**Kick-off: tethered inspection ROV, 300 m class**

Our customers are inspection contractors who look at dams, quays and pipelines from small boats, and fit their own sonar for each job. They need a compact underwater vehicle that two people can launch, and that sends live full HD video up a tether. We expect to build 40 a year. It is a mid-priced product: cost matters, but a lost dive costs the customer more.

**Working conditions.** It dives to 300 m in fresh and sea water at 0 to 30 °C, sealed to IP68 at that depth. In fresh water it should float level and slightly light, and be trimmable for the sea.

**Size.** It stays within 720 x 460 x 430 mm, everything included, and weighs no more than 30 kg in air.

**Movement.** It must push with 100 N ahead or sideways, and with 80 N up or down without pitching.

**Endurance.** One charge lasts 3.5 hours holding station, at a mean draw of 120 W. Customers' chargers suit 14.8 V lithium-ion packs. The battery is changed on deck within five minutes, without tools and without opening the electronics.

**Seeing.** The camera must look 40 degrees up and down, with at least 5,000 lm of light.

**Payload.** It carries a 1 kg sonar on top, held by customers' 25 mm straps. Trim may be changed for it.

**Tether.** We supply the reel, the surface unit and 300 m of fibre tether, 3.7 mm thick, which may not be bent tighter than 37 mm radius. The vehicle is hauled in by it with 250 N, straight aft or leading 30 degrees down, and none of that may reach the optical connector. The tether must not be drawn into anything that turns.

**Lifting.** One hoisting point takes 625 N upward, snatch included. There must also be somewhere to hold it by hand.

**Service.** A damaged propulsion unit must be replaceable in the field with hand tools.

Processes and suppliers are open.

**Design reasoning**

**What 300 m and a small boat ask for**

At 300 m the water presses with 3 MPa. On deck the loads are 625 N at the hoist and 250 N at the tether. Forty vehicles a year rule out large tools, so I want sheet, turned tube and bought marine fittings. Only parts that repeat within a vehicle can earn a mould.

**Two tubes, so that a battery change opens nothing**

One housing for everything would need fewer seals. But the pack is 296 mm long. In line with a 390 mm electronics tube, a 90 mm dome end and a 16 mm cap it makes 792 mm, against the 720 mm allowed, and every battery change would expose the electronics. So the battery gets its own tube, low down, where its weight also steadies the vehicle.

Both tubes are 6061, turned and hard anodised, with two O-rings at each end. The main tube is 160 mm outside with a 5 mm wall, 4 mm at the seals. There the hoop stress is 3 x 80 / 4 = 60 MPa, a quarter of yield. The short-tube buckling formula gives about 14 MPa, well over four times the pressure. The 110 mm battery tube sees 3 x 55 / 4 = 41 MPa.

**Seven thrusters instead of five**

A flooded outrunner gives 0.5 N m at 3,500 rpm, or 183 W. If half of that reaches the jet through the 3,340 mm² around the hub, momentum theory gives (2 x 1000 x 0.00334 x 92²)^(1/3) = 38 N.

- Two thrusters facing aft and one across would give 76 N ahead and 38 N sideways. Both miss 100 N. Four set at 45 degrees give 4 x 38 x 0.71 = 108 N either way, and turn the vehicle as well.
- Two lift thrusters give 76 N and can't correct pitch. A third at the stern does both. I put the centre of mass about 25 mm ahead of mid-length, since battery, dome and lamps weigh on the bow. The stern unit then runs at 0.19 of the others' thrust (2 x 28 / 298), so the three give 38 x 2.19 = 83 N.

For short bursts each motor takes 24 A, or 355 W. At three quarters efficiency that gives 38 x (266 / 183)^(2/3) = 49 N, so ducts and mounts are sized for 50 N. Motors run without gears or seals, on plastic sleeves in the water. At 50 N the thrust face of 44 mm² carries 1.1 MPa; its wear needs a test.

Up to the foot all seven units are alike, except for the propeller's hand. The duct, 280 a year, is moulded in polycarbonate. Nose cones, motor bases and propellers are sintered in nylon, where a change costs no tool. The tether rises past the stern unit's mouth, so that one gets a grille with 5 mm between its rings.

**A frame that almost floats**

Aluminium plate could be 5 mm thick. But with the same outlines the frame then weighs about 5.7 kg, or 3.6 kg under water, and needs nearly 5 litres more foam, and the space under the deck and behind the crossbar is already taken by 4.2 litres. Polyethylene is slightly lighter than water. The side plates, deck, two cross frames and crossbar are routed from 15 mm HDPE.

Threads in HDPE would creep under load, so the main M5 joints pull on steel cross dowels. Pins take the shear, and washers spread the heads. The screws are tightened lightly.

The hoist ring stands above the front frame, which hangs from the deck by two M5 screws. In a straight lift each takes at most 312 N, or 5.7 MPa under its 10 mm washer. The price is that the vehicle hangs bow up, so that the pull leads about 40 degrees forward. That would bend a fixed eye across its plane. The ring turns and tilts instead, on a pivot 12 mm above its foot, and a 3 mm steel plate under it spreads the load into the deck. The plate can tip over the deck's front edge, 11 mm ahead of the M8 screw, which then pulls with 625 x (cos 40 + sin 40 x 15 / 11) = 1,027 N, or 2.6 MPa under its 24 mm washer. The slant also prises the deck off the front frame. If the two M5 screws bore that alone, each would take (479 x 7.5 + 402 x 31.5) / 7.5 / 2 = 1,084 N, or 20 MPa under its washer, not far below the yield of HDPE. The deck's ten screws into the side plates share it; whether they take enough, the proof test must show.

**Looking out and lighting up**

The dome is turned from cast acrylic, 160 mm across with an 8 mm wall, and carries about 16 MPa at depth. The tilt axis runs through the dome's centre, so the camera sees through the same curve at every angle. With its cradle it weighs about 0.2 kg, which even 30 mm off the axis needs 0.06 N m; the servo is rated at 0.15 N m.

Four lamps of 1,500 lm sit at the corners of the bow, away from the lens, so that less lit silt lies in front of it.

**Docking 110 amps under water**

The pack holds 460 Wh at 14.8 V. It slides in from the bow on two acetal rods, a guide pin sets its roll, and a wet-mate connector closes at the rear. Two toggle latches hold it. Each pulls through a spring of 16 N/mm compressed by 5 mm, so 80 N. Over 30 K the 205 mm of acetal rail behind the latch moves about 0.5 mm against the aluminium battery. That changes the pull by about 9 N, where a rigid latch would go slack or jam.

Seven motors at their rating draw 105 A, or four at their peak 96 A. The controller throttles back above 110 A. Plus and minus enter the main housing through plugs of unlike thread and pin, so they can't be crossed.

**Heat and cables**

The speed controllers lie on a 6 mm aluminium plate screwed to the rear cap, which the water cools. The power board loses about 17 W at full current and leans on the same plate through a soft pad, a block and the tray. I expect 75 to 80 °C there; a sensor cuts thrust at 85 °C.

All outside cables plug into the rear cap. Those from the bow run in taped bundles beside the housing, clear of the intakes.

**The tether pulls on steel, not on glass**

A moulded grip is shackled to an eye on the dock plate, and the fibre makes one slack turn at 37 mm radius before its plug. The worst pull is the one leading 30 degrees down: (217 x 94 + 125 x 148) / 76 / 2 = 256 N on each upper dock post. Under the M4 washer that is 5.4 MPa. The 125 N also bends the four posts, which prise over their 11 mm end faces and add about 125 x 45 / 4 / 5.5 = 256 N. That makes 11 MPa, under half the yield of HDPE.

**Build and service**

Thrusters, lamps, electronics and battery are built on the bench. The cross frames are joined by the battery rails, then come the dock, the level thrusters, the deck, and the side plates with the crossbar between them. The sealed main housing goes in from the bow, then its plugs, the battery and, last, the latches.

For service the battery comes out first, so no plug is handled live. A thruster leaves with its mount and plug. Three duct screws also free its motor and propeller while the duct stays in place.

**Check against the brief**

The model doesn't yet have the grilles called for below: it has only one, on the stern unit's mouth.

- **Size:** met as drawn, 651 x 412 x 394 mm over the grip tape and hoist ring, against 720 x 460 x 430 mm.
- **Mass:** met by estimate, about 25 kg of the 30 kg allowed; to be weighed.
- **Depth and IP68:** the stresses in tubes and dome allow it. The 16 mm rear cap carries 1.24 x 3 x (76 / 16)² = 84 MPa as a plain plate and about twice that at a port hole, against a yield of 276 MPa. What its 18 ports add by lying close together must be worked out before the pressure test. At 300 m the sea would overload a 30 bar depth sensor: 1,025 x 9.81 x 300 = 3.02 MPa, or 30.2 bar. So the sensor is rated to 60 bar, though it may read depth less finely. The dome ring is open at the bottom to clear the battery's collar, so the seal there needs a vacuum test.
- **Trim:** to be tested in a pool. The hoist ring and its plate weigh about 0.12 kg under water, right at the bow. The bow floats are 76 mm wide to help carry them, so that all eight trim weights stay on to offset a sonar. Sea water adds about 25 x 0.025 = 0.6 kg of lift; the rails take four more weights, worth 0.5 kg. To make up the last 0.1 kg, these must be a little larger.
- **Water at 0 to 30 °C:** met for the latches; board temperature to be tested.
- **Thrust:** to be tested, and probably missed at the motors' rating. The 108 N ahead or sideways and 83 N vertically are calculated without grilles and can spare only 7% and 4%. Half the level thrusters run in reverse, and two grilles on every duct will likely cost more than that. Before release the motors must be shown to hold more than their rating: at their peak they give 4 x 49 x 0.71 = 139 N and 49 x 2.19 = 107 N, less the same losses. A pull test long enough to heat them decides; if they can't, the vehicle needs stronger motors.
- **Endurance:** 460 / 120 = 3.8 h with a new, warm pack, against 3.5 h. That leaves 9% for cold and age, and lithium-ion cells can lose more at 0 °C. Unless a cold test shows otherwise, the pack needs cells of higher capacity.
- **Charger voltage:** met, 14.8 V.
- **Battery change:** met for no tools and no opened housing; the five minutes are to be timed.
- **Camera and light:** met for the camera, 45 degrees each way and full HD. The LEDs give 6,000 lm; what is left after reflector and window is to be measured. Below 5,000 lm, brighter LED modules must go in.
- **Sonar:** the 25 mm straps fit the brackets' 32 mm slots. How tight they may be drawn before the four bracket screws pull out of the HDPE isn't shown, and has to be tested. The eight trim weights must come off. That takes about 1.2 kg from low down, puts 1 kg on top and raises the centre of mass by about 14 mm, so stability with a sonar is to be tested.
- **Tether:** pull and bend radius met as laid; the grip's swing is to be tested. Keeping a slack line out of the propellers is missed: six mouths have no grille, and the seventh's has 5 mm gaps and a 9 mm slot for the motor's lead, which a tight bight could enter. Before release every duct needs a thin-barred grille at both ends, since a reversed propeller draws from the tail, with each gap narrower than the 3.7 mm tether once the lead is in. That takes some thrust, so the pull test must be run with all of them on. Still to be worked out are how the lead's slot closes and how the grilles clear the frame and side plates.
- **Hoisting:** to be tested. The screws bear 625 N upward, and the swivelling hoist ring is rated for 1.5 kN at any angle, since the pull leads about 40 degrees forward once the vehicle hangs bow up. Ring, deck and screws must hold more than 625 N at that angle in a proof test before anyone hoists with them. Two hand grips are cut into the side plates.
- **Field service:** met with hex keys; for the two front thrusters the tape round the cables must be cut and renewed.
- **Volume:** met, 40 a year with one small moulded part.
- **Cost:** not costed.

design.py (build123d, millimetres) builds the pieces and their assembly, and ends with product, the parts list, where each made piece names the folder of its shop programs. Its other words: bodies: what moves as one, the first standing still; joins: how the copies of a body hold; joints: a tree, each at 0 in the pose drawn; after: joints that move first; holds_by: the pair that keeps a setting, or hand, or load; followers: pushed along until they touch; springs: their two ends; cables: drawn only; order: each copy with the way it comes from, and how far; show: about six seconds of the product at work; comes_out: pulls right out; slack: loose by nature, but captive; flexes: a piece that bends as the hinge; yearly: how many are made in a year; spec: the ratings, loads, sizes and flows of such a product; drives: what moves each axis; tools: tool points with their payload; balances: it walks, flies, swims or balances. Part 1 of 5:

FILE: design.py
"""Tethered inspection ROV, 300 m class. x points to port, y aft, z up; the dome looks toward -y."""
import math

from build123d import *


# ---------------------------------------------------------------- frame
LENGTH, WIDTH, HEIGHT, PLATE = 650, 410, 375, 15
END_Y, INNER_X = LENGTH / 2, WIDTH / 2 - PLATE
SIDES = (-1, 1)  # starboard, port
SIDE_EDGE_R, DECK_EDGE_R, FRAME_EDGE_R = 4, 3, 2
CORNER_R, RIM, VALLEY_Z, ARCH_Z = 50, 24, 343, 87
MID_Y = -53  # hand grips and lift thrusters
FRONT_FRAME_Y, MID_FRAME_Y, CROSSBAR_Y = -211, 68, 212
FRONT_FACE_Y = FRONT_FRAME_Y - PLATE / 2
DECK_Z, DECK_FRONT_Y, DECK_REAR_Y = 325, -225, 168
DECK_TOP_Z = DECK_Z + PLATE
DECK_SCREW_Y = (FRONT_FRAME_Y, MID_Y - 66, MID_Y + 66, MID_FRAME_Y, 155)
FRAME_SCREW_Z, CROSSBAR_SCREW_Z = (67, 102, 273), (283, 314)
DOWEL_D, DOWEL_L, DOWEL_REACH, FRAME_SCREW_SINK = 10, 12, 12, 6.5
DOWEL_X, DOWEL_POCKET = INNER_X - DOWEL_REACH, (PLATE + DOWEL_L) / 2  # on its pocket's floor a cross dowel lies in line with its screw
PEG_D, PEG_L, PEG_OUT, FRAME_PEG_Z, DECK_PEG_Y, CROSSBAR_PEG_Z = 5, 20, 8, 84.5, (-165, 112), 298.5  # pins that place the side plates and take the shear
PEG_HOLE_L = PEG_L - PEG_OUT + 0.3 * PEG_D  # the pin is driven down to the drill's point
BAY_LOW_Z, BAY_HIGH_Z = 110, 250
BAY_R = (BAY_HIGH_Z - BAY_LOW_Z) / 2
SLOT_LOW_Z, SLOT_HIGH_Z, FOOT_LOW_Z, FOOT_HIGH_Z = 283, HEIGHT - RIM, 22, 89
POST_FRONT_Y, POST_REAR_Y, LAMP_SLOT_Y = 201, 225, (-222, -262)
SIDE_OUTLINE = [(-END_Y, 0, CORNER_R), (-197, 0, 8), (-197, ARCH_Z, 10), (53, ARCH_Z, 10), (53, 0, 8), (END_Y, 0, CORNER_R),
                (END_Y, HEIGHT, CORNER_R), (136, HEIGHT, 8), (130, VALLEY_Z, 8), (MID_Y + 76, VALLEY_Z, 8), (MID_Y + 65, HEIGHT, 10),
                (MID_Y - 65, HEIGHT, 10), (MID_Y - 76, VALLEY_Z, 8), (-198, VALLEY_Z, 8), (-204, HEIGHT, 8), (-END_Y, HEIGHT, CORNER_R)]
SIDE_WINDOWS = [
    [(-304, BAY_LOW_Z, BAY_R), (-214, BAY_LOW_Z, 20), (-102, 182, 8), (-198, BAY_HIGH_Z, 20), (-304, BAY_HIGH_Z, BAY_R)],  # front bay
    [(POST_FRONT_Y, BAY_LOW_Z, BAY_R), (POST_FRONT_Y, BAY_HIGH_Z, BAY_R), (50, BAY_HIGH_Z, 20), (-44, 182, 8), (68, BAY_LOW_Z, 20)],  # rear bay
    [(6, BAY_HIGH_Z, 10), (-152, BAY_HIGH_Z, 10), (-73, 195, 8)],  # truss, above
    [(22, BAY_LOW_Z, 8), (-71, 171, 8), (-162, BAY_LOW_Z, 8)],  # truss, below
    [(LAMP_SLOT_Y[0], SLOT_LOW_Z, 8), (LAMP_SLOT_Y[0], SLOT_HIGH_Z - 2, 8), (LAMP_SLOT_Y[1], SLOT_HIGH_Z - 2, 8), (LAMP_SLOT_Y[1], SLOT_LOW_Z, 8)],
    [(LAMP_SLOT_Y[0], FOOT_LOW_Z, 8), (LAMP_SLOT_Y[0], FOOT_HIGH_Z + 2, 8), (LAMP_SLOT_Y[1], FOOT_HIGH_Z, 12), (LAMP_SLOT_Y[1], FOOT_LOW_Z, 8)],
    [(MID_Y + 50, 315, 8), (MID_Y + 50, SLOT_HIGH_Z, 8), (MID_Y - 50, SLOT_HIGH_Z, 8), (MID_Y - 50, 315, 8)],  # hand slot
    [(82, SLOT_LOW_Z, 8), (POST_FRONT_Y, SLOT_LOW_Z, 8), (POST_FRONT_Y, SLOT_HIGH_Z, 8), (168, SLOT_HIGH_Z, 8), (168, 322, 6), (82, 322, 8)],
    [(POST_REAR_Y, SLOT_LOW_Z, 8), (END_Y - RIM, SLOT_LOW_Z, 8), (END_Y - RIM, SLOT_HIGH_Z, CORNER_R - RIM), (POST_REAR_Y, SLOT_HIGH_Z, 8)],
    [(POST_REAR_Y, BAY_LOW_Z, 8), (END_Y - RIM, BAY_LOW_Z, 8), (END_Y - RIM, BAY_HIGH_Z, 8), (POST_REAR_Y, BAY_HIGH_Z, 8)],
    [(POST_REAR_Y, FOOT_LOW_Z, 8), (END_Y - RIM, FOOT_LOW_Z, CORNER_R - RIM), (END_Y - RIM, FOOT_HIGH_Z, 8), (POST_REAR_Y, FOOT_HIGH_Z, 8)],
    [(81, FOOT_LOW_Z, 8), (POST_FRONT_Y, FOOT_LOW_Z, 8), (POST_FRONT_Y, FOOT_HIGH_Z, 8), (81, FOOT_HIGH_Z, 8)]]
WRAP_T, HAND_WRAP_L, REAR_WRAP_Z, REAR_WRAP_L, CORNER_WRAP_Y, CORNER_WRAP_Z = 0.8, 84, 181, 112, 236, 298
LAP_PITCH, LAP_W, LAP_T = 21, 4, 0.4  # where one turn of tape lies on the last

NOTCH_X, NOTCH_HALF = 86, 53
DECK_HALF = [(INNER_X, DECK_FRONT_Y, 4), (INNER_X, MID_Y - NOTCH_HALF, 4), (NOTCH_X, MID_Y - NOTCH_HALF, NOTCH_HALF),
             (NOTCH_X, MID_Y + NOTCH_HALF, NOTCH_HALF), (INNER_X, MID_Y + NOTCH_HALF, 4), (INNER_X, DECK_REAR_Y, 4)]
DECK_RIB_X = (38, 58)
DECK_CENTRE_WINDOWS = [(-88, 135), (-188, -132)]
DECK_BOW_WINDOW = [(70, -182, 16), (128, -182, 6), (128, -145, 6), (70, -145, 16)]
DECK_SIDE_WINDOWS = [DECK_BOW_WINDOW,
                     [(DECK_RIB_X[1], -106, 5), (92, -106, 5), (72, -72, 40), (72, -34, 40), (92, 0, 5), (DECK_RIB_X[1], 0, 5)],
                     [(DECK_RIB_X[1], 20, 6), (162, 20, 6), (162, 50, 6), (DECK_RIB_X[1], 50, 6)],
                     [(DECK_RIB_X[1], 76, 6), (162, 76, 6), (162, 135, 6), (DECK_RIB_X[1], 135, 6)]]
GUARD_T, GUARD_X, GUARD_REAR_Y, NAMEPLATE_Z = 1.5, 159, -190, 295
GUARD_HALF = [(GUARD_X, GUARD_REAR_Y, 3), (148, GUARD_REAR_Y, 3), (148, -120, 6), (56, -120, 42), (56, GUARD_REAR_Y, 3)]
GUARD_SCREWS = [(s * 72, -207) for s in SIDES]
GUARD_BREAK = 0.3  # the chamfer on its outer edges, which a hand meets beside the hoist ring, is cut but not drawn
EYE_Y, EYE_BASE_D, EYE_BASE_H, EYE_R, EYE_WIRE, EYE_CENTRE_H, EYE_TAP = FRONT_FRAME_Y, 20, 13, 17, 7, 28, 12.2
EYE_WASHER, EYE_NOTCH, HANGER_X = (24, 2), (30, 8), 38  # two screws beside the hoist ring hang the front frame on the deck
HOIST_PLATE, HOIST_BASE, HOIST_PIVOT_H, HOIST_R, HOIST_WIRE, HOIST_RISE = (70, 26, 3), (24, 18), 12, 17, 8, 28.5  # the vehicle hangs bow up, so the pull slants
STRAP_X, STRAP_Y, STRAP_L, STRAP_H, STRAP_T, STRAP_FOOT = 53, 24, 42, 25, 2.5, 16
STRAP_WINDOW, STRAP_WINDOW_Z, STRAP_HOLES = (32, 11), 16, [(-8, -13), (-8, 13)]  # the screws stand close to the bend, where the strap pulls

ARM_ANGLE, ARM_W, WAIST_X, WINDOW_X, FOOT_X, FOOT_TOP_Z, SHOULDER_X = 35, 16, 124, 68, 167, 114, 178
ARM_SLOPE = math.tan(math.radians(ARM_ANGLE))


def lower_arm_z(x, inset=0):
    """Height of the cross frame's lower arm at x, so far inside its upper edge."""
    return FOOT_TOP_Z + (SHOULDER_X - x) * ARM_SLOPE - inset / math.cos(math.radians(ARM_ANGLE))


FRAME_HALF = [(25, 3, 60), (172, 50, 20), (INNER_X, 50, 3), (INNER_X, FOOT_TOP_Z, 3), (SHOULDER_X, FOOT_TOP_Z, 8), (WAIST_X, lower_arm_z(WAIST_X), 8),
              (WAIST_X, 222, 15), (174, 259, 10), (INNER_X, 259, 3), (INNER_X, 287, 3), (168, 287, 8), (110, 244, 8), (108, 272, 20)]
MIDDLE_CROWN = [(50, 318, 25)]
FRONT_CROWN = [(50, DECK_Z, 3), (EYE_NOTCH[0] / 2, DECK_Z, 3), (EYE_NOTCH[0] / 2, DECK_Z - EYE_NOTCH[1], 4.5)]
FRAME_WINDOW = [(WINDOW_X, 33, 8), (FOOT_X, 65, 8), (FOOT_X, lower_arm_z(FOOT_X, ARM_W), 8), (120, lower_arm_z(120, ARM_W), 12), (WINDOW_X, 130, 8)]
CABLE_X, CABLE_SLOT_Z, CABLE_SLOT = 94, 235, (52, 16)  # the cables' plugs pass
CROSSBAR_HALF = [(90, 286, 20), (140, 266, 20), (INNER_X, 266, 3), (INNER_X, 327, 3)]
TIE_X, TIE_W, TIE_T = 148, 3.5, 1
LEAD_WRAP, LEAD_WRAP_AT, TIE_HEAD = (9, 20), 0.6, 4.5  # tape and a tie on each upper lamp's lead, where it rises behind the frame's arm
BUNDLE, BUNDLE_Y, BUNDLE_Z, TAPE_W = (21.5, 6), (-45, 140), 222.3, 25  # keeps the cables clear of the intakes
FOAM_X, FOAM_Y, FOAM_LOW_Z, FOAM_BEVEL, FOAM_SCREWS = (24, 86), (-182, 58), 285, 45, [(76, -134), (76, 10)]
FLOAT_X, FLOAT_Z, FLOAT_SIZE, FLOAT_HOLES = 105, 293, (100, 64, 76), [(-25, 10), (25, 10)]
# Floats under the deck; with them the vehicle hangs level in fresh water, a little light
DECK_FLOAT_H = 65
BOW_FLOAT_AT, BOW_FLOAT_SIZE, BOW_FLOAT_HOLES = (127, -132), (76, 48, DECK_FLOAT_H), [(-18, 4), (18, 4)]
QUARTER_FLOAT_AT, QUARTER_FLOAT_SIZE, QUARTER_FLOAT_HOLES = (124, 140), (88, 124, DECK_FLOAT_H), [(-22, 12), (22, 12)]
WAIST_FLOAT_AT, WAIST_FLOAT_SIZE, WAIST_FLOAT_HOLES = (134, 30), (90, 58, 50), [(-24, -20), (24, -20)]

# ---------------------------------------------------------------- main housing
HULL_Z, HULL_OD, HULL_ID, HULL_SEAL_D, HULL_L = 230, 160, 150, 152, 390  # it would buckle at five times the depth
SPACER_T, SPACER_DRAIN_D, SPACER_DRAIN_ANGLES = 10, 4, (186, 354)
HULL_FRONT_Y = FRONT_FACE_Y - SPACER_T
HULL_REAR_Y = HULL_FRONT_Y + HULL_L
SPIGOT_L, SPIGOT_PLAY, SPIGOT_BORE, LOCK_AT, LOCK_ANGLES = 26, 0.2, 130, 6, (45, 135, 225, 315)
ENTRY_RELIEF, ENTRY_L, ENTRY_RAMP = 0.8, 8.7, 2.5  # the tubes are bored wider at their screw holes, so that the O-rings pass uncut
CORD, GROOVE_W, GROOVE_DEPTH, GROOVES_AT = 3, 3.9, 2.3, (12, 18.5)  # 3 mm O-rings, static seal
RING_OD, RING_ID, RING_T, RING_FRONT_Y, RING_GAP, BOLT_R = 196, 165, 9.5, -246, 100, 91
RING_ANGLES = [-45 + 45 * k for k in range(7)]
FLANGE_T = HULL_FRONT_Y - (RING_FRONT_Y + RING_T)
FLANGE_FLAT, SPACER_FLAT, FLANGE_BOLT_SINK, FLANGE_BOLT_ANGLES, DOME_SEAL_R = 89, 88, 3.5, (30, 150, 210, 330), 82.5
DOME_R, DOME_T, DOME_FLANGE_R, DOME_FLANGE_T, DOME_SKIRT, DOME_ROOT_R = 80, 8, 86, 5.4, 2, 2  # the whole wall stands inside the seal's groove: 16 MPa at 300 m
DOME_Y = RING_FRONT_Y + RING_T - DOME_SKIRT
CAP_T, PORT_D, PORT_HEX_H, PORT_THREAD_L = 16, 10.2, 7, 24  # M10 x 1.5 bulkhead fittings
CABLE_NOSE, CABLE_PLUG, FIBRE_NOSE, TETHER_PLUG = (10, 14), (14, 26, 6), (12, 22), (16, 40, 12)  # diameter and length, and a plug's thread length
# Plus, then minus. The plus plug won't go over the minus nose, nor the minus plug over the plus pin, so the poles can't be crossed
POLE_NOSES, POLE_PLUGS = [(d, CABLE_NOSE[1]) for d in (12, 14)], [(d, *CABLE_PLUG[1:]) for d in (16, 18)]
POLE_PINS, POLE_PIN_L = (7, 6), 11
MOTOR_D, LAMP_CABLE_D, SUPPLY_D = 6, 4.5, 6.5  # cables
PRY_W, PRY_LAND = 2, 0.5  # a screwdriver in the caps' two slots starts them off their O-rings
CAP_Y = HULL_REAR_Y + CAP_T
PORT_PITCH, PORT_ROW = 24, (22, 46)
MOTOR_PORTS = [(-53, 0), (53, 0), (-PORT_PITCH, PORT_ROW[0]), (PORT_PITCH, PORT_ROW[0]), (-2 * PORT_PITCH, PORT_ROW[0]), (2 * PORT_PITCH, PORT_ROW[0]), (0, PORT_ROW[0])]
LAMP_PORTS = [(k * PORT_PITCH, -PORT_ROW[0]) for k in (-1, -2, 1, 2)]
POWER_PORTS = [(s * 31, -44) for s in SIDES]
SENSOR_PORT, SWITCH_PORT, VENT_PORT = (-33, 42), (0, 52), (33, 42)  # reached from above, between deck and crossbar
FIBRE_PORT, SPARE_PORT = (0, -PORT_ROW[1]), (0, -PORT_ROW[0])  # the tether has a clear way aft, under the lift thruster
CABLE_PORTS = MOTOR_PORTS + LAMP_PORTS + POWER_PORTS
ALL_PORTS = CABLE_PORTS + [SWITCH_PORT, VENT_PORT, FIBRE_PORT, SENSOR_PORT, SPARE_PORT]
PROBE_AT, PROBE_T = (12, -59), 2

# ---------------------------------------------------------------- electronics and camera
TRAY_T, TRAY_R, TRAY_Z, TRAY_W, TRAY_TAB_W, TRAY_TAB_H, TRAY_SKIRT_H, TRAY_NECK = 2, 2, 219, 126, 84, 22, 14, 28
TRAY_FRONT_Y, TRAY_BOLT_X, TRAY_BOLT_Z, DISC_T, DISC_D = -180, 33, 4, 6, HULL_ID - 2
TRAY_TOP_Z, TRAY_SLOT_Y, TRAY_SLOT, GROMMET_T = TRAY_Z + TRAY_T, -2, (110, 16), 1
SINK_T, SINK_FRONT_Y, SINK_WAIST_Y, SINK_FOOT = 6, 18, 112, (8, 20)  # leads the controllers' heat to the rear cap, about 1 K/W
ESC_Z = TRAY_TOP_Z + SINK_T
ESC_Y, ESC_SIZE, ESC_PITCH, ESC_HOLE_Y, PHASE_PLUG_L = 38, (16, 36, 8), 17, (-12, 12), 20
ESC_X = [k * ESC_PITCH for k in (-3, 3, -1, 1, -2, 2, 0)]
STANDOFF_H, BOARD_T, BOARD_CORNER_R = 12, 1.6, 3
POWER_Y, POWER_SIZE, POWER_HOLES = 66, (118, 84), [(x, y) for x in (-42.5, 42.5) for y in (-20, 19)]
POWER_Z = TRAY_TOP_Z - STANDOFF_H
# The power board loses 17 W at 110 A. A block and a soft pad behind its transistors, shunts and converter lead them up to the heat plate, about 1 K/W
BLOCK_Y, BLOCK_SIZE, BLOCK_HOLES, GAP_PAD_T = 73, (75, 35, 8), [(s * 25.5, 0) for s in SIDES], 2.5  # the board squeezes the pad by a fifth
BLOCK_Z = TRAY_Z - BLOCK_SIZE[2]
CONTROL_Y, CONTROL_SIZE, CONTROL_HOLES = -36, (116, 50), [(x, y) for x in (-53, 53) for y in (-20, 8)]
BOARD_Z = TRAY_Z + STANDOFF_H
# Sockets, in their board's own frame
MOTOR_SOCKETS, MOTOR_SOCKET_L, MOTOR_SOCKET_H, TERMINALS, TERMINAL_H = [(-x, -33) for x in ESC_X], 24, 8.2, [(17, 33), (-17, 33)], 10
MOTOR_SOCKET_PITCH, FUSE_Y, FUSE_LEGS = 7.2, -17, (3.4, 9.92)  # XT60 and mini blade fuse holder
TERMINAL_W, TERMINAL_PIN_W, TERMINAL_HOLE_D, TERMINAL_PINS = 13, 1.13, 1.5, [(2.54 * i, 2.54 * j) for i in range(-2, 3) for j in range(-2, 3)]  # press-fit terminal, 25 pins
LAMP_SOCKETS, LAMP_SOCKET_L, SWITCH_SOCKET, FEED_SOCKET = [(36, 32), (50, 32), (-36, 32), (-50, 32)], 11, (0, 37), (-48.75, 4)
SIGNAL_SOCKETS, PROBE_SOCKETS, SERVO_SOCKET = [(x, 19) for x in ESC_X], [(-41, -19), (25, -19)], (39, -19)
LINK_SOCKET, DEPTH_SOCKET, COMPUTER_SOCKET, COMPASS_SOCKET, SOCKET_TOP = (9, -19), (-26, -19), (-9, -19), (-46, -4), 9.5
# The compass stands high on the tray's disc, at the far end of the housing from the drives' currents
COMPASS_Z, COMPASS_SIZE, COMPASS_HOLES, COMPASS_PLUG = 54, (26, 22), [(s * 9.5, -7) for s in SIDES], (0, 5)
COMPUTER_X, COMPUTER_Y, COMPUTER_HOLES = -14, -98, [(x, y) for x in (-39, 19) for y in (-24.5, 24.5)]  # 58 x 49 hole pattern
JACK_X, NETWORK_JACK, USB_JACK, JACK_PLUG_L = 44.5, (-18, 7), (1, 4), 24  # the jacks' face, each one's place and height, and how far its plug stands out
CONVERTER_Y, CONVERTER_SIZE, CONVERTER_HOLES = -152, (56, 36, 20), [(-20, 0), (20, 0)]
DRUM_R, DRUM_HALF, DRUM_WALL, DRUM_BACK, LENS_D, CAMERA_SEAT, CAMERA_HOLE = 42, 28.5, 3, 24, 26, 8, 17  # 38 mm board camera
TILT_ARM_X, TILT_ARM_T, TILT_ARM_SCREW_Z, TILT = 30, 6, (TRAY_BOLT_Z, 18), 45
TILT_ARM_L = TRAY_FRONT_Y - DISC_T - DOME_Y
SERVO_SIZE, SERVO_OFFSET, SERVO_HOLE_PITCH, HORN = (29, 13), 7.5, 35, 8

# ---------------------------------------------------------------- battery
BATTERY_Z, BATTERY_OD, BATTERY_ID, BATTERY_SEAL_D, BATTERY_L = 69, 110, 100, 102, 360
FACE_Y, FACE_T, EAR_X, EAR_H, LUG_W, LUG_L = -248, 4, 68, 42, 7, 12
BATTERY_CAP_T, BATTERY_CAP_BORE, BATTERY_VENT = 12, 82, (0, 27)
BATTERY_ANODE, GUIDE_AT, GUIDE_D, GUIDE_L, GUIDE_STUD = (32, 0), (0, -36), 10, 46, 7  # the guide pin sets the battery's roll before the contacts meet
BATTERY_FRONT_Y = FACE_Y + FACE_T + BATTERY_CAP_T
BATTERY_REAR_Y = BATTERY_FRONT_Y + BATTERY_L
PAD_T, PAD_ROOM = 8, 6  # the caps squeeze the pads by a quarter
PACK_D, PACK_L = BATTERY_ID - 2, BATTERY_L - 2 * SPIGOT_L - 2 * PAD_ROOM
COLLAR_R, COLLAR_T, COLLAR_FLAT, COLLAR_BOLT_R, BATTERY_BORE = 68, 25, 60.5, 62, 111
COLLAR_MARKS, COLLAR_MARK = [(s * 4, 63) for s in SIDES], (2.5, 6)  # two small holes under the dome
HANDLE_HOLES, HANDLE_T, BAIL_D, BAIL_HALF, BAIL_L, BAIL_AT = [(-19, 8), (19, 8), (-29, -19), (29, -19)], 1.5, 7, 42, 41, (-4, 6.5)
HANDLE_SLOTS, HANDLE_SLOT = [(4.5, 11), (4.5, 15)], (4, 1.5)
RAIL_T, RAIL_H, RAIL_SCREW_Z = 12, 50, (-16, 16)
RAIL_X, RAIL_Y, RAIL_L = WINDOW_X - RAIL_T / 2, (FRONT_FRAME_Y + MID_FRAME_Y) / 2, MID_FRAME_Y - FRONT_FRAME_Y - PLATE
RUNNER_D, RUNNER_PEG, RUNNER_ANGLES, RUNNER_PLAY = 14, (8, 10), (240, 300), 0.1  # the battery slides and rests on two rods, in line with its plug
RUNNER_R = (BATTERY_OD + RUNNER_D) / 2 + RUNNER_PLAY
KEEPER_Y, KEEPER_SCREW_Z, HOOK_Y, LATCH_T = -242, (-14, 14), -223, 1.2
LATCH_PIVOT_Y, LATCH_PIVOT_H, LATCH_W, LATCH_OPEN, LEVER_L, LEVER_TOP = -145, 20, 16, 130, 36, 5.5
LATCH_FOOT_T, LATCH_SCREW_AT = 1.5, (-11, 20)  # the base is screwed down before and behind its pivot
STIRRUP_PIVOT, STIRRUP_SWING, LOOP_WIRE = (6.5, 3.5), 110, 2.5  # the stirrup hangs beyond the lever's pivot, 16 degrees past dead centre
# Each latch pulls through a spring of 16 N/mm, with 80 N as drawn. The loop gives either way, for what heat and tolerances add or take
SPRING_WIRE, SPRING_D, SPRING_FREE, SPRING_FITTED, LOOP_GIVE = 1.6, 10, 23, 18, (-2.5, 3)
CATCH_AT, CATCH_T, CATCH_W, CATCH_BARB, CATCH_OPEN = -19, 0.5, 6, 2, 6  # a leaf snaps over the shut lever, and is pressed forward to open it
POST_D, POST_L, POSTS = 12, 90, [(-57, 43), (57, 43), (-56, -33), (56, -33)]
DOCK_Y = MID_FRAME_Y + PLATE / 2 + POST_L
DOCK_REAR_Y = DOCK_Y + PLATE
STERN_EYE_Y, STERN_EYE_V = DOCK_REAR_Y + EYE_WASHER[1], 61  # the tether is made fast here
SHELL_D, SHELL_L, DOCK_BUSH_X, DOCK_BUSH = 22, 30, 19, (8, 6)  # the dock plug's moulded back, and the rubber bushes on which it floats
SOCKET_D, SOCKET_FLAT, SOCKET_STEM = 16, 7, 21  # M16 x 1.5, clocked by its flat
TETHER_D, TETHER_BEND_R, GRIP_Y = 3.7, 37, (302, 324)
SLACK_Y, SLACK_W = 240, 80  # one slack turn of fibre between plug and grip, so that the grip swings to any side without pulling on the plug
SHACKLE_D, SHACKLE_GAP, SHACKLE_L = 5, 10, 19  # D-shackle: wire and pin, width and length inside
SHACKLE_Y = STERN_EYE_Y + EYE_CENTRE_H + EYE_R - (EYE_WIRE + SHACKLE_D) / 2 - 0.1
SHACKLE_HALF, SHACKLE_CROWN = (SHACKLE_GAP + SHACKLE_D) / 2, SHACKLE_L + SHACKLE_D
WEIGHT_SIZE, WEIGHT_Y, WEIGHT_HOLE_Y = (18, 60, 18), (-160, -98), (-15, 15)  # trimmed for fresh water
DOCK_WEIGHTS = [(s * x, 5) for s in SIDES for x in (37, 56)]  # with those under the rails they weigh 1.06 kg in water and balance about the strap brackets
SPARE_WEIGHT_Y = (-38, 22)  # four more weights for the sea

# ---------------------------------------------------------------- thrusters: z runs from the duct's mouth toward the tail, the foot faces +x
DUCT_R, DUCT_L, THROAT_R, PROP_R, HUB_R, NOSE_L, TAIL_Z = 48.5, 44, 39, 38, 19.5, 46, 67
LIP_L, LIP_R, THROAT_Z, DRAFT = 10, 46, 29.5, 1
DUCT_OUTSIDE = [(DUCT_R, 0), (DUCT_R - 0.3, 17, 60), (45.3, DUCT_L, 1)]
DUCT_INSIDE = [(42.3, DUCT_L, 1), (THROAT_R, THROAT_Z), (THROAT_R + 0.2, LIP_L)]
DUCT_CORING = [(41.3, LIP_L), (41.7, THROAT_Z), (42.6, 37, 0.4), (43.8, 37, 0.4), (44.2, THROAT_Z), (LIP_R - 0.4, 17), (LIP_R, 0)]  # keeps the walls even
STRUT_T, STRUT_L = 3, 13
FOOT_R, FOOT_Z, FOOT_PITCH = 50, 22, 19  # four M3 holes on a 19 mm square
FOOT_HOLES = [(a * FOOT_PITCH / 2, b * FOOT_PITCH / 2) for a in SIDES for b in SIDES]
FOOT_BOSS_D, ARM_SCREW_Z = 8.5, 6
BASE_FRONT_Z, BASE_REAR_Z, STATOR_Z, TUBE_END_Z, ROTOR_END_Z, PROP_END_Z = -8, 6, 2, 20, 26, 28.5
SHAFT_D, SLEEVE_D, ROTOR_R, NOSE_SCREW_Y, NOSE_SCREW_Z, PROP_SCREW_X, LEAD_Z, LEAD_R, END_PLAY = 5, 7, 17.5, 13.5, -14, 9.5, -12, 15.5, 0.1
NOSE_WELL_D, NOSE_LIP_Z = 6.2, -30  # the screws' wells open sideways where their outer wall is down to 1.4 mm, and leave no feather edge
VENT_Z, VENT_SLOT, VENT_ANGLES = -19, (3, 1.4), [a for a in range(9, 360, 18) if abs(a % 180 - 90) > 10]  # cooling water enters the nose cone, clear of its screws
# Air leaves an upright motor through its base, the rotor's roof, the hub and the tail cone's tip, so that water reaches both thrust faces
AIR_HOLE_D, AIR_HOLE_R, BASE_VENT_R, BASE_VENT_ANGLES, TIP_VENT_D = 3, 6.5, 11.8, (140, 180, 220), 2
STATOR_R, STATOR_SEAT_R, STATOR_KEY, GLUE_GAP, AIR_GAP = 14, 5.9, (2, 1), 0.1, 0.6  # 22 kPa in the air gap at 0.5 N m
PRESS = 0.03  # interference of bushes and pins in their reamed holes
BLADE_Z, BLADE_EDGE, BLADES = 19, 0.8, [(14, 23, 3.8, 42), (27, 29, 2.8, 28), (38.5, 32, 1.8, 20)]  # radius, chord, thickness, pitch angle
VECTOR_X, VECTOR_Y, VECTOR_Z, TOE = 168, (-256, 143), 178, 45
MOUNT_H, MOUNT_X, MOUNT_SCREWS, MOUNT_WEB = 52, 97, [(x, z) for x in (103, 115) for z in (-21, 21)], 3.5
BRACKET_T, BRACKET_SIZE, BRACKET_SCREW_Z, BRACKET_SCREW_Y, LIFT_Z = 4, (60, 37), (307, 294), (-24, 24), 271
# The tether rises past the aft lift thruster's mouth; a grille keeps it out of the propeller. Its gap lets it slip over the motor's lead
GRILLE_Z, GRILLE_BAR, GRILLE_RINGS, GRILLE_SPOKES, GRILLE_GAP = (-9.5, -6.5), 2, (24, 31, 38, 45), range(45, 360, 45), 9
GRILLE_R, GRILLE_WALL, GRILLE_BAND, GRILLE_EAR = DUCT_R + 0.2, 2.2, (-1.5, 4.5), 12  # its band lies round the duct, and three ears under the duct's screws
LIFT_X, AFT_Y = INNER_X - BRACKET_T - FOOT_R, CROSSBAR_Y + PLATE / 2 + BRACKET_T + FOOT_R

# ---------------------------------------------------------------- lamps
LAMP_X, LAMP_Z, LAMP_FACE_Y, LAMP_D, LAMP_L, WINDOW_T = 172, (319, 54), (-300, -304), 31, 43, 5
LAMP_BORE, LAMP_SEAL_R, LAMP_BOLT_R, GLAND_L = 15, 9.5, 13, 10
LED_H, REFLECTOR_H, REFLECTOR_THROAT = 5, 7, 6.4
REFLECTOR_PAD_T, REFLECTOR_ROOM = 2, 1.4  # the reflector floats on a squeezed sponge ring, so that the window seats on the body alone
LAMP_DEPTH = GLUE_GAP + LED_H + REFLECTOR_ROOM + REFLECTOR_H
LAMP_SEAMS, LAMP_SEAM = (8, 34), (1.1, 0.6)  # ring grooves behind the bezel and before the tail
CLAMP_Y, CLAMP_T, CLAMP_HALF, CLAMP_R, CLAMP_GAP, CLAMP_SEAT = -276, 18, 24, 21, 1, 6
CLAMP_BOLT_Z, CLAMP_SCREWS = (-18, 18), [(y, z) for y in (-19.5, 19.5) for z in (-5, 5)]

# ---------------------------------------------------------------- standard threads and heads
PITCH = {2: 0.4, 2.5: 0.45, 3: 0.5, 4: 0.7, 5: 0.8, 8: 1.25, 10: 1.5}
CLEAR = {2: 2.2, 2.5: 2.9, 3: 3.4, 4: 4.5, 5: 5.5, 8: 8.5}
CAP_HEAD = {2: (3.8, 1.5), 2.5: (4.5, 2), 3: (5.5, 2.5), 4: (7, 3), 5: (8.5, 4)}  # ISO 4762: across, key
BUTTON_HEAD = {2.5: (4.7, 1.3, 1.5), 3: (5.7, 1.65, 2), 4: (7.6, 2.2, 2.5)}  # ISO 7380: across, high, key
WASHER = {4: (9, 0.8), 5: (10, 1)}  # captive on the screws that bear on polyethylene: across, thick
UP, DOWN = (Align.CENTER, Align.CENTER, Align.MIN), (Align.CENTER, Align.CENTER, Align.MAX)
CUT = Mode.SUBTRACT


# ================================================================ sketch helpers
def blend(before, corner, after, radius):
    """Start, middle and end of the arc that rounds a corner."""
    a, b = (before - corner).normalized(), (after - corner).normalized()
    half = math.radians(a.get_angle(b)) / 2
    reach = radius / math.tan(half)
    return corner + a * reach, corner + (a + b).normalized() * (radius / math.sin(half) - radius), corner + b * reach


def outline(corners, plane=Plane.XY):
    """A face through corners (u, v) or (u, v, radius)."""
    points = [Vector(c[0], c[1]) for c in corners]
    radii = [c[2] if len(c) > 2 else 0 for c in corners]
    turns = [blend(points[k - 1], p, points[(k + 1) % len(points)], r) if r else (p, p, p) for k, (p, r) in enumerate(zip(points, radii))]
    edges = []
    for k, (start, middle, end) in enumerate(turns):
        if (start - turns[k - 1][2]).length > 1e-6:
            edges.append(Edge.make_line(turns[k - 1][2], start))
        if radii[k]:
            edges.append(Edge.make_three_point_arc(start, middle, end))
    face = Face(Wire(edges))
    return plane * (face if face.normal_at().Z > 0 else -face)


def flipped(corners):
    return [(-c[0], *c[1:]) for c in reversed(corners)]


def both_sides(half):
    return half + flipped(half)


def polar(radius, angles):
    return [(radius * math.cos(math.radians(a)), radius * math.sin(math.radians(a))) for a in angles]


def at(origin, way, across=None):
    """A place whose z points that way."""
    return Plane(origin, x_dir=across, z_dir=way).location


def radial(radius, z, angles):
    return [Rot(0, 0, a) * at((radius, 0, z), (1, 0, 0), (0, 1, 0)) for a in angles]


def bore(d, depth):
    """A flat-bottomed hole below its place."""
    return Solid.make_cylinder(d / 2, depth, Plane((0, 0, -depth)))


def tapped(d, depth):
    """A blind tapped hole below its place, with the tap drill's run-out."""
    return bore(d, depth).fuse(bore(d - PITCH[d], depth + 2 * PITCH[d]))


def sunk(d, head, depth):
    """A countersunk clearance hole below its place."""
    cone = (head - d) / 2
    return bore(d, depth).fuse(Solid.make_cone(d / 2, head / 2, cone, Plane((0, 0, -cone))), Solid.make_cylinder(head / 2, 3))


def hexagon(across, plane=Plane.XY):
    return outline(polar(across / math.sqrt(3), range(0, 360, 60)), plane)


def flat_edges(part):
    faces = part.faces().filter_by(Plane.XY).group_by(Axis.Z)
    return [e for f in faces[0] + faces[-1] for e in f.edges()]


def edge_holes(heights):
    """The screw holes in a cross member's two edges, each running into its cross dowel's hole."""
    return [at((s * INNER_X, v, PLATE / 2), (s, 0, 0)) for s in SIDES for v in heights]


def dowel_holes(heights):
    return [(s * DOWEL_X, v, PLATE) for s in SIDES for v in heights]


def edge_joints(dowels, screws, pegs):
    """What a cross member loses for its cross dowels, their screws and its locating pins."""
    return ([Pos(p) * bore(DOWEL_D, DOWEL_POCKET) for p in dowels] + [p * bore(CLEAR[5], DOWEL_REACH) for p in screws]
            + [p * bore(PEG_D, PEG_HOLE_L) for p in pegs])


def washer_seat(d):
    return WASHER[d][0] + 0.5


# ================================================================ frame
SIDE_FRAME_HOLES = ([(y, DECK_Z + PLATE / 2) for y in DECK_SCREW_Y] + [(y, z) for y in (FRONT_FRAME_Y, MID_FRAME_Y) for z in FRAME_SCREW_Z]
                    + [(CROSSBAR_Y, z) for z in CROSSBAR_SCREW_Z])
SIDE_LAMP_HOLES = [(CLAMP_Y, z + dz) for z in LAMP_Z for dz in CLAMP_BOLT_Z]
SIDE_LIFT_HOLES = [(MID_Y + dy, z) for z in BRACKET_SCREW_Z for dy in BRACKET_SCREW_Y]
SIDE_PEG_HOLES = [(y, DECK_Z + PLATE / 2) for y in DECK_PEG_Y] + [(y, FRAME_PEG_Z) for y in (FRONT_FRAME_Y, MID_FRAME_Y)] + [(CROSSBAR_Y, CROSSBAR_PEG_Z)]
SMALL_SINK, RAIL_SINK, PEG_SEAT = 4, 5.5, (PEG_D + 0.1, PEG_OUT + 1)


def side_profile():
    with BuildSketch() as sketch:
        add(outline(SIDE_OUTLINE))
        for window in SIDE_WINDOWS:
            add(outline(window), mode=CUT)
    return sketch.sketch


def make_port_plate():
    with BuildPart() as plate:
        extrude(side_profile(), PLATE)
        fillet(flat_edges(plate.part), SIDE_EDGE_R)
        with Locations(*[(*p, PLATE) for p in SIDE_FRAME_HOLES]):
            CounterBoreHole(CLEAR[5] / 2, washer_seat(5) / 2, FRAME_SCREW_SINK, PLATE)
        with Locations(*[(*p, PLATE) for p in SIDE_LAMP_HOLES + SIDE_LIFT_HOLES]):
            CounterBoreHole(CLEAR[4] / 2, 3.75, SMALL_SINK, PLATE)
        with Locations(*[at((*p, 0), (0, 0, -1)) for p in SIDE_PEG_HOLES]):
            add(bore(*PEG_SEAT), mode=CUT)
    return plate.part


def make_starboard_plate():
    port = make_port_plate()
    with BuildPart() as plate:
        add(port)
        mirror(about=Plane.XY, mode=Mode.REPLACE)
    return plate.part


STRAP_PILOTS = [(s * (STRAP_X + dx), STRAP_Y + dy) for s in SIDES for dx, dy in STRAP_HOLES]
FOAM_HOLES = [(s * x, y) for s in SIDES for x, y in FOAM_SCREWS]
DECK_FLOAT_BOLTS = [(s * u + x, v + y) for (u, v), holes in ((BOW_FLOAT_AT, BOW_FLOAT_HOLES), (QUARTER_FLOAT_AT, QUARTER_FLOAT_HOLES)) for s in SIDES for x, y in holes]
WAIST_FLOAT_BOLTS = [(s * WAIST_FLOAT_AT[0] + x, WAIST_FLOAT_AT[1] + y) for s in SIDES for x, y in WAIST_FLOAT_HOLES]
DECK_TAPS = FOAM_HOLES + DECK_FLOAT_BOLTS + WAIST_FLOAT_BOLTS
HANGERS = [(s * HANGER_X, EYE_Y) for s in SIDES]
PILOT_D, PILOT_DEPTH = 2.3, 11


def deck_profile():
    with BuildSketch() as sketch:
        add(outline(both_sides(DECK_HALF)))
        for front, rear in DECK_CENTRE_WINDOWS:
            add(outline(both_sides([(DECK_RIB_X[0], front, 6), (DECK_RIB_X[0], rear, 6)])), mode=CUT)
        for window in DECK_SIDE_WINDOWS:
            add([outline(window), outline(flipped(window))], mode=CUT)
    return sketch.sketch


def make_deck():
    with BuildPart() as deck:
        extrude(deck_profile(), PLATE)
        fillet(flat_edges(deck.part), DECK_EDGE_R)
        add(edge_joints(dowel_holes(DECK_SCREW_Y), edge_holes(DECK_SCREW_Y), edge_holes(DECK_PEG_Y)), mode=CUT)
        with Locations((0, EYE_Y)):
            Hole(CLEAR[8] / 2, PLATE)
        with Locations(*[(*p, PLATE) for p in HANGERS]):
            CounterBoreHole(CLEAR[5] / 2, washer_seat(5) / 2, FRAME_SCREW_SINK, PLATE)
        with Locations(*[(*p, PLATE) for p in GUARD_SCREWS + STRAP_PILOTS]):
            add(bore(PILOT_D, PILOT_DEPTH), mode=CUT)
        with Locations(*DECK_TAPS):
            Hole(5 / 2, PLATE)  # M5
    return deck.part


MOUNT_HOLES = [(s * x, VECTOR_Z + z) for s in SIDES for x, z in MOUNT_SCREWS]
RAIL_HOLES = [(s * RAIL_X, BATTERY_Z + z) for s in SIDES for z in RAIL_SCREW_Z]
FLANGE_HOLES = [(x, HULL_Z + z) for x, z in polar(BOLT_R, FLANGE_BOLT_ANGLES)]
COLLAR_HOLES = [(x, BATTERY_Z + z) for x, z in polar(COLLAR_BOLT_R, LOCK_ANGLES)]
POST_HOLES = [(x, BATTERY_Z + z) for x, z in POSTS]
RUNNER_HOLES = [(x, BATTERY_Z + z) for x, z in polar(RUNNER_R, RUNNER_ANGLES)]
HANGER_DOWELS = [(x, DECK_Z - DOWEL_REACH, PLATE) for x, _ in HANGERS]
HANGER_HOLES = [at((x, DECK_Z, PLATE / 2), (0, 1, 0)) for x, _ in HANGERS]
HULL_BORE = HULL_OD + 0.6  # round the turned tube


def frame_profile(front):
    with BuildSketch() as sketch:
        add(outline(both_sides(FRAME_HALF + (FRONT_CROWN if front else MIDDLE_CROWN))))
        add([outline(FRAME_WINDOW), outline(flipped(FRAME_WINDOW))], mode=CUT)
        with Locations((0, HULL_Z)):
            Circle(HULL_BORE / 2, mode=CUT)
        with Locations((0, BATTERY_Z)):
            Circle(BATTERY_BORE / 2, mode=CUT)
        if not front:
            with Locations(*[(s * CABLE_X, CABLE_SLOT_Z) for s in SIDES]):
                SlotOverall(*CABLE_SLOT, rotation=90, mode=CUT)
    return sketch.sketch


def cross_frame(front):
    with BuildPart() as frame:
        extrude(frame_profile(front), PLATE)
        fillet(flat_edges(frame.part), FRAME_EDGE_R)
        add(edge_joints(dowel_holes(FRAME_SCREW_Z), edge_holes(FRAME_SCREW_Z), edge_holes([FRAME_PEG_Z])), mode=CUT)
        with Locations(*MOUNT_HOLES, *RAIL_HOLES):
            Hole(CLEAR[4] / 2, PLATE)
        with Locations(*RUNNER_HOLES):
            Hole(RUNNER_PEG[0] / 2, PLATE)
    return frame.part


def make_front_frame():
    blank = cross_frame(front=True)
    with BuildPart() as frame:
        add(blank)
        add(edge_joints(HANGER_DOWELS, HANGER_HOLES, []), mode=CUT)
        with Locations(*[(*p, PLATE) for p in RAIL_HOLES]):
            add(bore(washer_seat(4), RAIL_SINK), mode=CUT)
        with Locations(*[at((*p, 0), (0, 0, -1)) for p in FLANGE_HOLES]):
            CounterBoreHole(CLEAR[5] / 2, washer_seat(5) / 2, FLANGE_BOLT_SINK, PLATE)
        with Locations(*COLLAR_HOLES):
            Hole(CLEAR[4] / 2, PLATE)
    return frame.part


def make_middle_frame():
    blank = cross_frame(front=False)
    with BuildPart() as frame:
        add(blank)
        with Locations(*POST_HOLES):
            Hole(CLEAR[4] / 2, PLATE)
    return frame.part


FLOAT_BOLTS = [(s * FLOAT_X + x, FLOAT_Z + z) for s in SIDES for x, z in FLOAT_HOLES]
CROSSBAR_HOLES = [(x, z) for z in BRACKET_SCREW_Z for x in BRACKET_SCREW_Y]


def make_crossbar():
    with BuildPart() as bar:
        extrude(outline(both_sides(CROSSBAR_HALF)), PLATE)
        fillet(flat_edges(bar.part), FRAME_EDGE_R)
        add(edge_joints(dowel_holes(CROSSBAR_SCREW_Z), edge_holes(CROSSBAR_SCREW_Z), edge_holes([CROSSBAR_PEG_Z])), mode=CUT)
        with Locations(*[(*p, PLATE) for p in CROSSBAR_HOLES]):
            CounterBoreHole(CLEAR[4] / 2, 3.75, SMALL_SINK, PLATE)
        with Locations(*FLOAT_BOLTS):
            Hole(5 / 2, PLATE)  # M5
    return bar.part


def spacer_profile():
    with BuildSketch() as sketch:
        Circle(RING_OD / 2)
        Rectangle(RING_OD + 2, 2 * SPACER_FLAT, mode=Mode.INTERSECT)
        Circle(HULL_BORE / 2, mode=CUT)
    return sketch.sketch


SPACER_DRAINS, SPACER_DRAIN_L = radial(RING_OD / 2, SPACER_T / 2, SPACER_DRAIN_ANGLES), (RING_OD - HULL_BORE) / 2 + 1


def make_housing_spacer():
    with BuildPart() as spacer:
        extrude(spacer_profile(), SPACER_T)
        with Locations(*polar(BOLT_R, FLANGE_BOLT_ANGLES)):
            Hole(CLEAR[5] / 2)
        with Locations(*SPACER_DRAINS):
            add(bore(SPACER_DRAIN_D, SPACER_DRAIN_L), mode=CUT)
    return spacer.part


def collar_profile():
    with BuildSketch() as sketch:
        Circle(COLLAR_R)
        Rectangle(2 * COLLAR_FLAT, 2 * COLLAR_R + 2, mode=Mode.INTERSECT)
        fillet(sketch.vertices().filter_by(lambda v: abs(abs(v.X) - COLLAR_FLAT) < 0.01), 10)
        Circle(BATTERY_BORE / 2, mode=CUT)
    return sketch.sketch


COLLAR_TAP, COLLAR_EDGE_R = 12, 1.5


def make_collar():
    with BuildPart() as collar:
        extrude(collar_profile(), COLLAR_T)
        fillet(collar.faces().sort_by(Axis.Z)[-1].edges(), COLLAR_EDGE_R)
        with Locations(*[at((*p, 0), (0, 0, -1)) for p in polar(COLLAR_BOLT_R, LOCK_ANGLES)]):
            add(tapped(4, COLLAR_TAP), mode=CUT)
        with Locations(*[(*p, COLLAR_T) for p in COLLAR_MARKS]):
            add(bore(*COLLAR_MARK), mode=CUT)
    return collar.part


RAIL_TAP, WEIGHT_TAP = 17, 14
RAIL_END_HOLES = [at((0, s * RAIL_L / 2, z), (0, s, 0)) for s in SIDES for z in RAIL_SCREW_Z]
RAIL_LATCH_HOLES = [(LATCH_PIVOT_Y + y - RAIL_Y, 0) for y in LATCH_SCREW_AT]
RAIL_WEIGHT_HOLES = [at((0, y + dy - RAIL_Y, -RAIL_H / 2), (0, 0, -1)) for y in WEIGHT_Y + SPARE_WEIGHT_Y for dy in WEIGHT_HOLE_Y]


def make_rail():
    with BuildPart() as rail:
        Box(RAIL_T, RAIL_L, RAIL_H)
        with Locations(*RAIL_END_HOLES):
            add(tapped(4, RAIL_TAP), mode=CUT)
        with Locations(*RAIL_WEIGHT_HOLES):
            add(tapped(4, WEIGHT_TAP), mode=CUT)
        with Locations(*[at((0, y, z), (1, 0, 0)) for y, z in RAIL_LATCH_HOLES]):
            Hole(3 / 2)  # M3
    return rail.part


def runner_profile():
    """Half of the rod, (r, z) from its end to its middle."""
    peg, r, end = RUNNER_PEG[0] / 2 - 0.05, RUNNER_D / 2, RAIL_L / 2 - 0.1
    return [(peg - 0.8, end + RUNNER_PEG[1]), (peg, end + RUNNER_PEG[1] - 0.8), (peg, end), (r - 1, end), (r, end - 1)]


def make_battery_runner():
    half = [(0, runner_profile()[0][1]), *runner_profile()]
    with BuildPart() as runner:
        revolve(outline(half + [(r, -z) for r, z in reversed(half)], Plane.XZ), Axis.Z)
    return runner.part


def make_trim_weight():
    with BuildPart() as weight:
        Box(*WEIGHT_SIZE, align=DOWN)
        with Locations(*[(0, y) for y in WEIGHT_HOLE_Y]):
            Hole(CLEAR[4] / 2)
    return weight.part


POST_TAP = 12


def make_dock_post():
    with BuildPart() as post:
        Cylinder(POST_D / 2, POST_L, align=UP)
        chamfer(post.edges().filter_by(GeomType.CIRCLE), 0.5)
        with Locations(at((0, 0, 0), (0, 0, -1)), (0, 0, POST_L)):
            add(tapped(4, POST_TAP), mode=CUT)
    return post.part


DOCK_TAPS = [(s * DOCK_BUSH_X, 0) for s in SIDES] + [(x, v + dv) for x, v in DOCK_WEIGHTS for dv in WEIGHT_HOLE_Y]
GUIDE_HOLE, GUIDE_MOUTH, GUIDE_PLACE = GUIDE_D + 1, GUIDE_D + 8, at((*GUIDE_AT, 0), (0, 0, -1))


def dock_profile():
    side, top = POSTS[1][0] + 9, POSTS[1][1] + 9
    with BuildSketch() as sketch:
        add(outline(both_sides([(side, GUIDE_AT[1] - 14, 9), (side, top, 9), (32, top, 10), (15, STERN_EYE_V + 14, 10)])))
        Circle(SHELL_D / 2 + 1.5, mode=CUT)
    return sketch.sketch


def make_dock_plate():
    with BuildPart() as plate:
        extrude(dock_profile(), PLATE)
        with Locations(*POSTS):
            Hole(CLEAR[4] / 2)
        with Locations(*DOCK_TAPS):
            Hole(4 / 2)  # M4
        with Locations((0, STERN_EYE_V)):
            Hole(CLEAR[8] / 2)
        with Locations(GUIDE_PLACE):
            add(sunk(GUIDE_HOLE, GUIDE_MOUTH, PLATE), mode=CUT)
    return plate.part

def foam_section():
    """A strip whose bevel lies along the main tube."""
    bevel, reach = math.radians(FOAM_BEVEL), HULL_OD / 2 + 1
    top = HULL_Z + (reach - FOAM_X[0] * math.sin(bevel)) / math.cos(bevel)
    foot = (reach - (FOAM_LOW_Z - HULL_Z) * math.cos(bevel)) / math.sin(bevel)
    return [(FOAM_X[0], DECK_Z), (FOAM_X[0], top), (foot, FOAM_LOW_Z), (FOAM_X[1], FOAM_LOW_Z), (FOAM_X[1], DECK_Z)]


FOAM_L, FOAM_MID_Y = FOAM_Y[1] - FOAM_Y[0], sum(FOAM_Y) / 2
FOAM_BORES = [at((x, DECK_Z, y - FOAM_MID_Y), (0, 1, 0)) for x, y in FOAM_SCREWS]


def make_foam_block():
    with BuildPart() as block:
        extrude(outline(foam_section()), FOAM_L / 2, both=True)
        with Locations(*FOAM_BORES):
            add(bore(CLEAR[5], DECK_Z - FOAM_LOW_Z), mode=CUT)
    return block.part


def float_block(size, holes):
    with BuildPart() as block:
        Box(*size, align=UP)
        with Locations(*holes):
            Hole(CLEAR[5] / 2)
    return block.part


def make_bow_float():
    return float_block(BOW_FLOAT_SIZE, BOW_FLOAT_HOLES)


def make_quarter_float():
    return float_block(QUARTER_FLOAT_SIZE, QUARTER_FLOAT_HOLES)


def make_waist_float():
    return float_block(WAIST_FLOAT_SIZE, WAIST_FLOAT_HOLES)


def make_stern_float():
    return float_block(FLOAT_SIZE, FLOAT_HOLES)


GUARD_BEND_Y = DECK_FRONT_Y + DECK_EDGE_R
GUARD_CLEAR_R = RING_OD / 2 + 1


def guard_top():
    with BuildSketch() as sketch:
        add(outline(both_sides([(GUARD_X, GUARD_BEND_Y)] + GUARD_HALF)))
        add([outline(DECK_BOW_WINDOW), outline(flipped(DECK_BOW_WINDOW))], mode=CUT)
        with Locations(*GUARD_SCREWS):
            Circle(CLEAR[3] / 2, mode=CUT)
        with Locations((0, EYE_Y)):
            Circle(CLEAR[8] / 2, mode=CUT)
    return sketch.sketch


def guard_fascia():
    top = DECK_TOP_Z - DECK_EDGE_R
    with BuildSketch() as sketch:
        add(outline([(-GUARD_X, NAMEPLATE_Z, 3), (0, NAMEPLATE_Z), (0, DECK_Z), (-GUARD_X, DECK_Z)]))
        with Locations((0, HULL_Z)):
            Circle(GUARD_CLEAR_R, mode=CUT)
        add(outline([(-GUARD_X, DECK_Z), (GUARD_X, DECK_Z, 2), (GUARD_X, top), (-GUARD_X, top)]))
    return sketch.sketch


def make_bow_guard():
    top, fascia = guard_top(), guard_fascia()
    with BuildPart() as guard:
        extrude(top, GUARD_T)
        revolve(outline(both_sides([(GUARD_X, 0), (GUARD_X, GUARD_T)]), Plane.XZ.offset(-GUARD_BEND_Y)), Axis((0, GUARD_BEND_Y, -DECK_EDGE_R), (1, 0, 0)), 90)
        extrude(Plane((0, DECK_FRONT_Y, -DECK_TOP_Z), (1, 0, 0), (0, -1, 0)) * fascia, GUARD_T)
    return guard.part


def make_strap_bracket():
    t = STRAP_T
    with BuildPart() as bracket:
        extrude(outline([(-STRAP_FOOT, 0), (0, 0, 2 * t), (0, STRAP_H), (-t, STRAP_H), (-t, t, t), (-STRAP_FOOT, t)], Plane.XZ), STRAP_L / 2, both=True)
        fillet(bracket.edges().filter_by(Axis.X).group_by(Axis.Z)[-1], 3)
        with BuildSketch(Plane.YZ):
            with Locations((0, STRAP_WINDOW_Z)):
                RectangleRounded(*STRAP_WINDOW, 1.5)
        extrude(amount=-t, mode=CUT)
        with Locations(*STRAP_HOLES):
            Hole(CLEAR[3] / 2)
    return bracket.part


def wrap_section(plane, thick=WRAP_T):
    with BuildSketch(plane) as sketch:
        RectangleRounded(PLATE + 2 * thick, RIM + 2 * thick, SIDE_EDGE_R + thick)
        RectangleRounded(PLATE, RIM, SIDE_EDGE_R, mode=CUT)
    return sketch.sketch


def straight_wrap(length):
    with BuildPart() as wrap:
        extrude(wrap_section(Plane.XY), length / 2, both=True)
        count = round(length / LAP_PITCH) - 1
        for k in range(count):
            extrude(wrap_section(Plane.XY.offset((k - (count - 1) / 2) * LAP_PITCH), WRAP_T + LAP_T), LAP_W / 2, both=True)
    return wrap.part


def make_hand_wrap():
    return straight_wrap(HAND_WRAP_L)


def make_rear_wrap():
    return straight_wrap(REAR_WRAP_L)


def make_corner_wrap():
    middle = CORNER_R - RIM / 2
    with BuildPart() as wrap:
        upright, level = wrap_section(Plane((0, middle, 0))), wrap_section(Plane((0, 0, middle), (1, 0, 0), (0, -1, 0)))
        revolve(upright, Axis.X, 90)
        extrude(upright, CORNER_WRAP_Z - (HEIGHT - CORNER_R))
        extrude(level, END_Y - CORNER_R - CORNER_WRAP_Y)
        lap = wrap_section(Plane((0, middle, 0)), WRAP_T + LAP_T)
        for angle in (10, 42, 74):
            revolve(lap.rotate(Axis.X, angle), Axis.X, math.degrees(LAP_W / middle))
        extrude(lap.moved(Pos(0, 0, -LAP_PITCH / 2 - LAP_W)), LAP_W)
        extrude(lap.rotate(Axis.X, 90).moved(Pos(0, -LAP_PITCH / 2, 0)), LAP_W)
    return wrap.part


def make_cable_tie():
    with BuildPart() as tie:
        with BuildSketch():
            with Locations((0, 2.5)):
                RectangleRounded(ARM_W + 2 * TIE_T, PLATE + 5 + 2 * TIE_T, FRAME_EDGE_R + TIE_T)
                RectangleRounded(ARM_W, PLATE + 5, FRAME_EDGE_R, mode=CUT)
        extrude(amount=TIE_W / 2, both=True)
    return tie.part


def make_bundle_wrap():
    with BuildPart() as wrap:
        with BuildSketch():
            SlotOverall(BUNDLE[0] + 2 * WRAP_T, BUNDLE[1] + 2 * WRAP_T, rotation=90)
            SlotOverall(*BUNDLE, rotation=90, mode=CUT)
        extrude(amount=TAPE_W / 2, both=True)
    return wrap.part


def make_lead_wrap():
    across, long = LEAD_WRAP
    half = [(LAMP_CABLE_D / 2, long / 2), (LAMP_CABLE_D / 2 + WRAP_T, long / 2), (across / 2, long / 2 - 3, 3)]
    with BuildPart() as wrap:
        revolve(outline(half + [(r, -z, *rest) for r, z, *rest in reversed(half)], Plane.XZ), Axis.Z)
    return wrap.part


def make_lead_tie():
    r = LEAD_WRAP[0] / 2
    with BuildPart() as tie:
        Cylinder(r + TIE_T, TIE_W)
        with Locations((0, r + TIE_HEAD / 2, 0)):
            Box(TIE_HEAD, TIE_HEAD - TIE_T, TIE_HEAD)
        Hole(r)
    return tie.part


def make_eye_nut():
    with BuildPart() as eye:
        with Locations((0, 0, EYE_CENTRE_H)):
            Torus(EYE_R, EYE_WIRE / 2, rotation=(90, 0, 0))
        Cylinder(EYE_BASE_D / 2, EYE_BASE_H, align=UP)
        Cylinder(8 / 2, EYE_TAP, align=UP, mode=CUT)
    return eye.part


def make_hoist_plate():
    with BuildPart() as plate:
        with BuildSketch():
            RectangleRounded(*HOIST_PLATE[:2], 4)
            Circle(CLEAR[8] / 2, mode=CUT)
        extrude(amount=HOIST_PLATE[2])
    return plate.part


def make_hoist_ring():
    """Drawn upright; the joints on which it turns and tilts aren't drawn."""
    with BuildPart() as ring:
        with BuildLine(Plane.XZ) as path:
            Line((-HOIST_R, HOIST_PIVOT_H), (-HOIST_R, HOIST_RISE))
            ThreePointArc((-HOIST_R, HOIST_RISE), (0, HOIST_RISE + HOIST_R), (HOIST_R, HOIST_RISE))
            Line((HOIST_R, HOIST_RISE), (HOIST_R, HOIST_PIVOT_H))
        wire = path.wire()
        with BuildSketch(Plane(wire @ 0, z_dir=wire % 0)):
            Circle(HOIST_WIRE / 2)
        sweep(path=wire)
        with Locations((0, 0, HOIST_PIVOT_H)):
            Cylinder(HOIST_WIRE / 2 + 1, 2 * HOIST_R + HOIST_WIRE + 1, rotation=(0, 90, 0))
        Cylinder(HOIST_BASE[0] / 2, HOIST_BASE[1], align=UP)
        Cylinder(8 / 2, EYE_TAP, align=UP, mode=CUT)
    return ring.part


def make_shackle_bow():
    """Its origin lies on the pin's axis, which is x; z runs to the crown."""
    straight = SHACKLE_CROWN - SHACKLE_HALF
    with BuildPart() as bow:
        with BuildLine(Plane.XZ) as path:
            Line((-SHACKLE_HALF, 0), (-SHACKLE_HALF, straight))
            ThreePointArc((-SHACKLE_HALF, straight), (0, SHACKLE_CROWN), (SHACKLE_HALF, straight))
            Line((SHACKLE_HALF, straight), (SHACKLE_HALF, 0))
        wire = path.wire()
        with BuildSketch(Plane(wire @ 0, z_dir=wire % 0)):
            Circle(SHACKLE_D / 2)
        sweep(path=wire)
        with Locations(*[at((s * SHACKLE_HALF, 0, 0), (1, 0, 0)) for s in SIDES]):
            Cylinder(SHACKLE_D + 0.5, SHACKLE_D + 0.4)
        with Locations(at((0, 0, 0), (1, 0, 0))):
            Hole(SHACKLE_D / 2)
            Cylinder(CLEAR[SHACKLE_D] / 2, SHACKLE_L, align=UP, mode=CUT)
    return bow.part
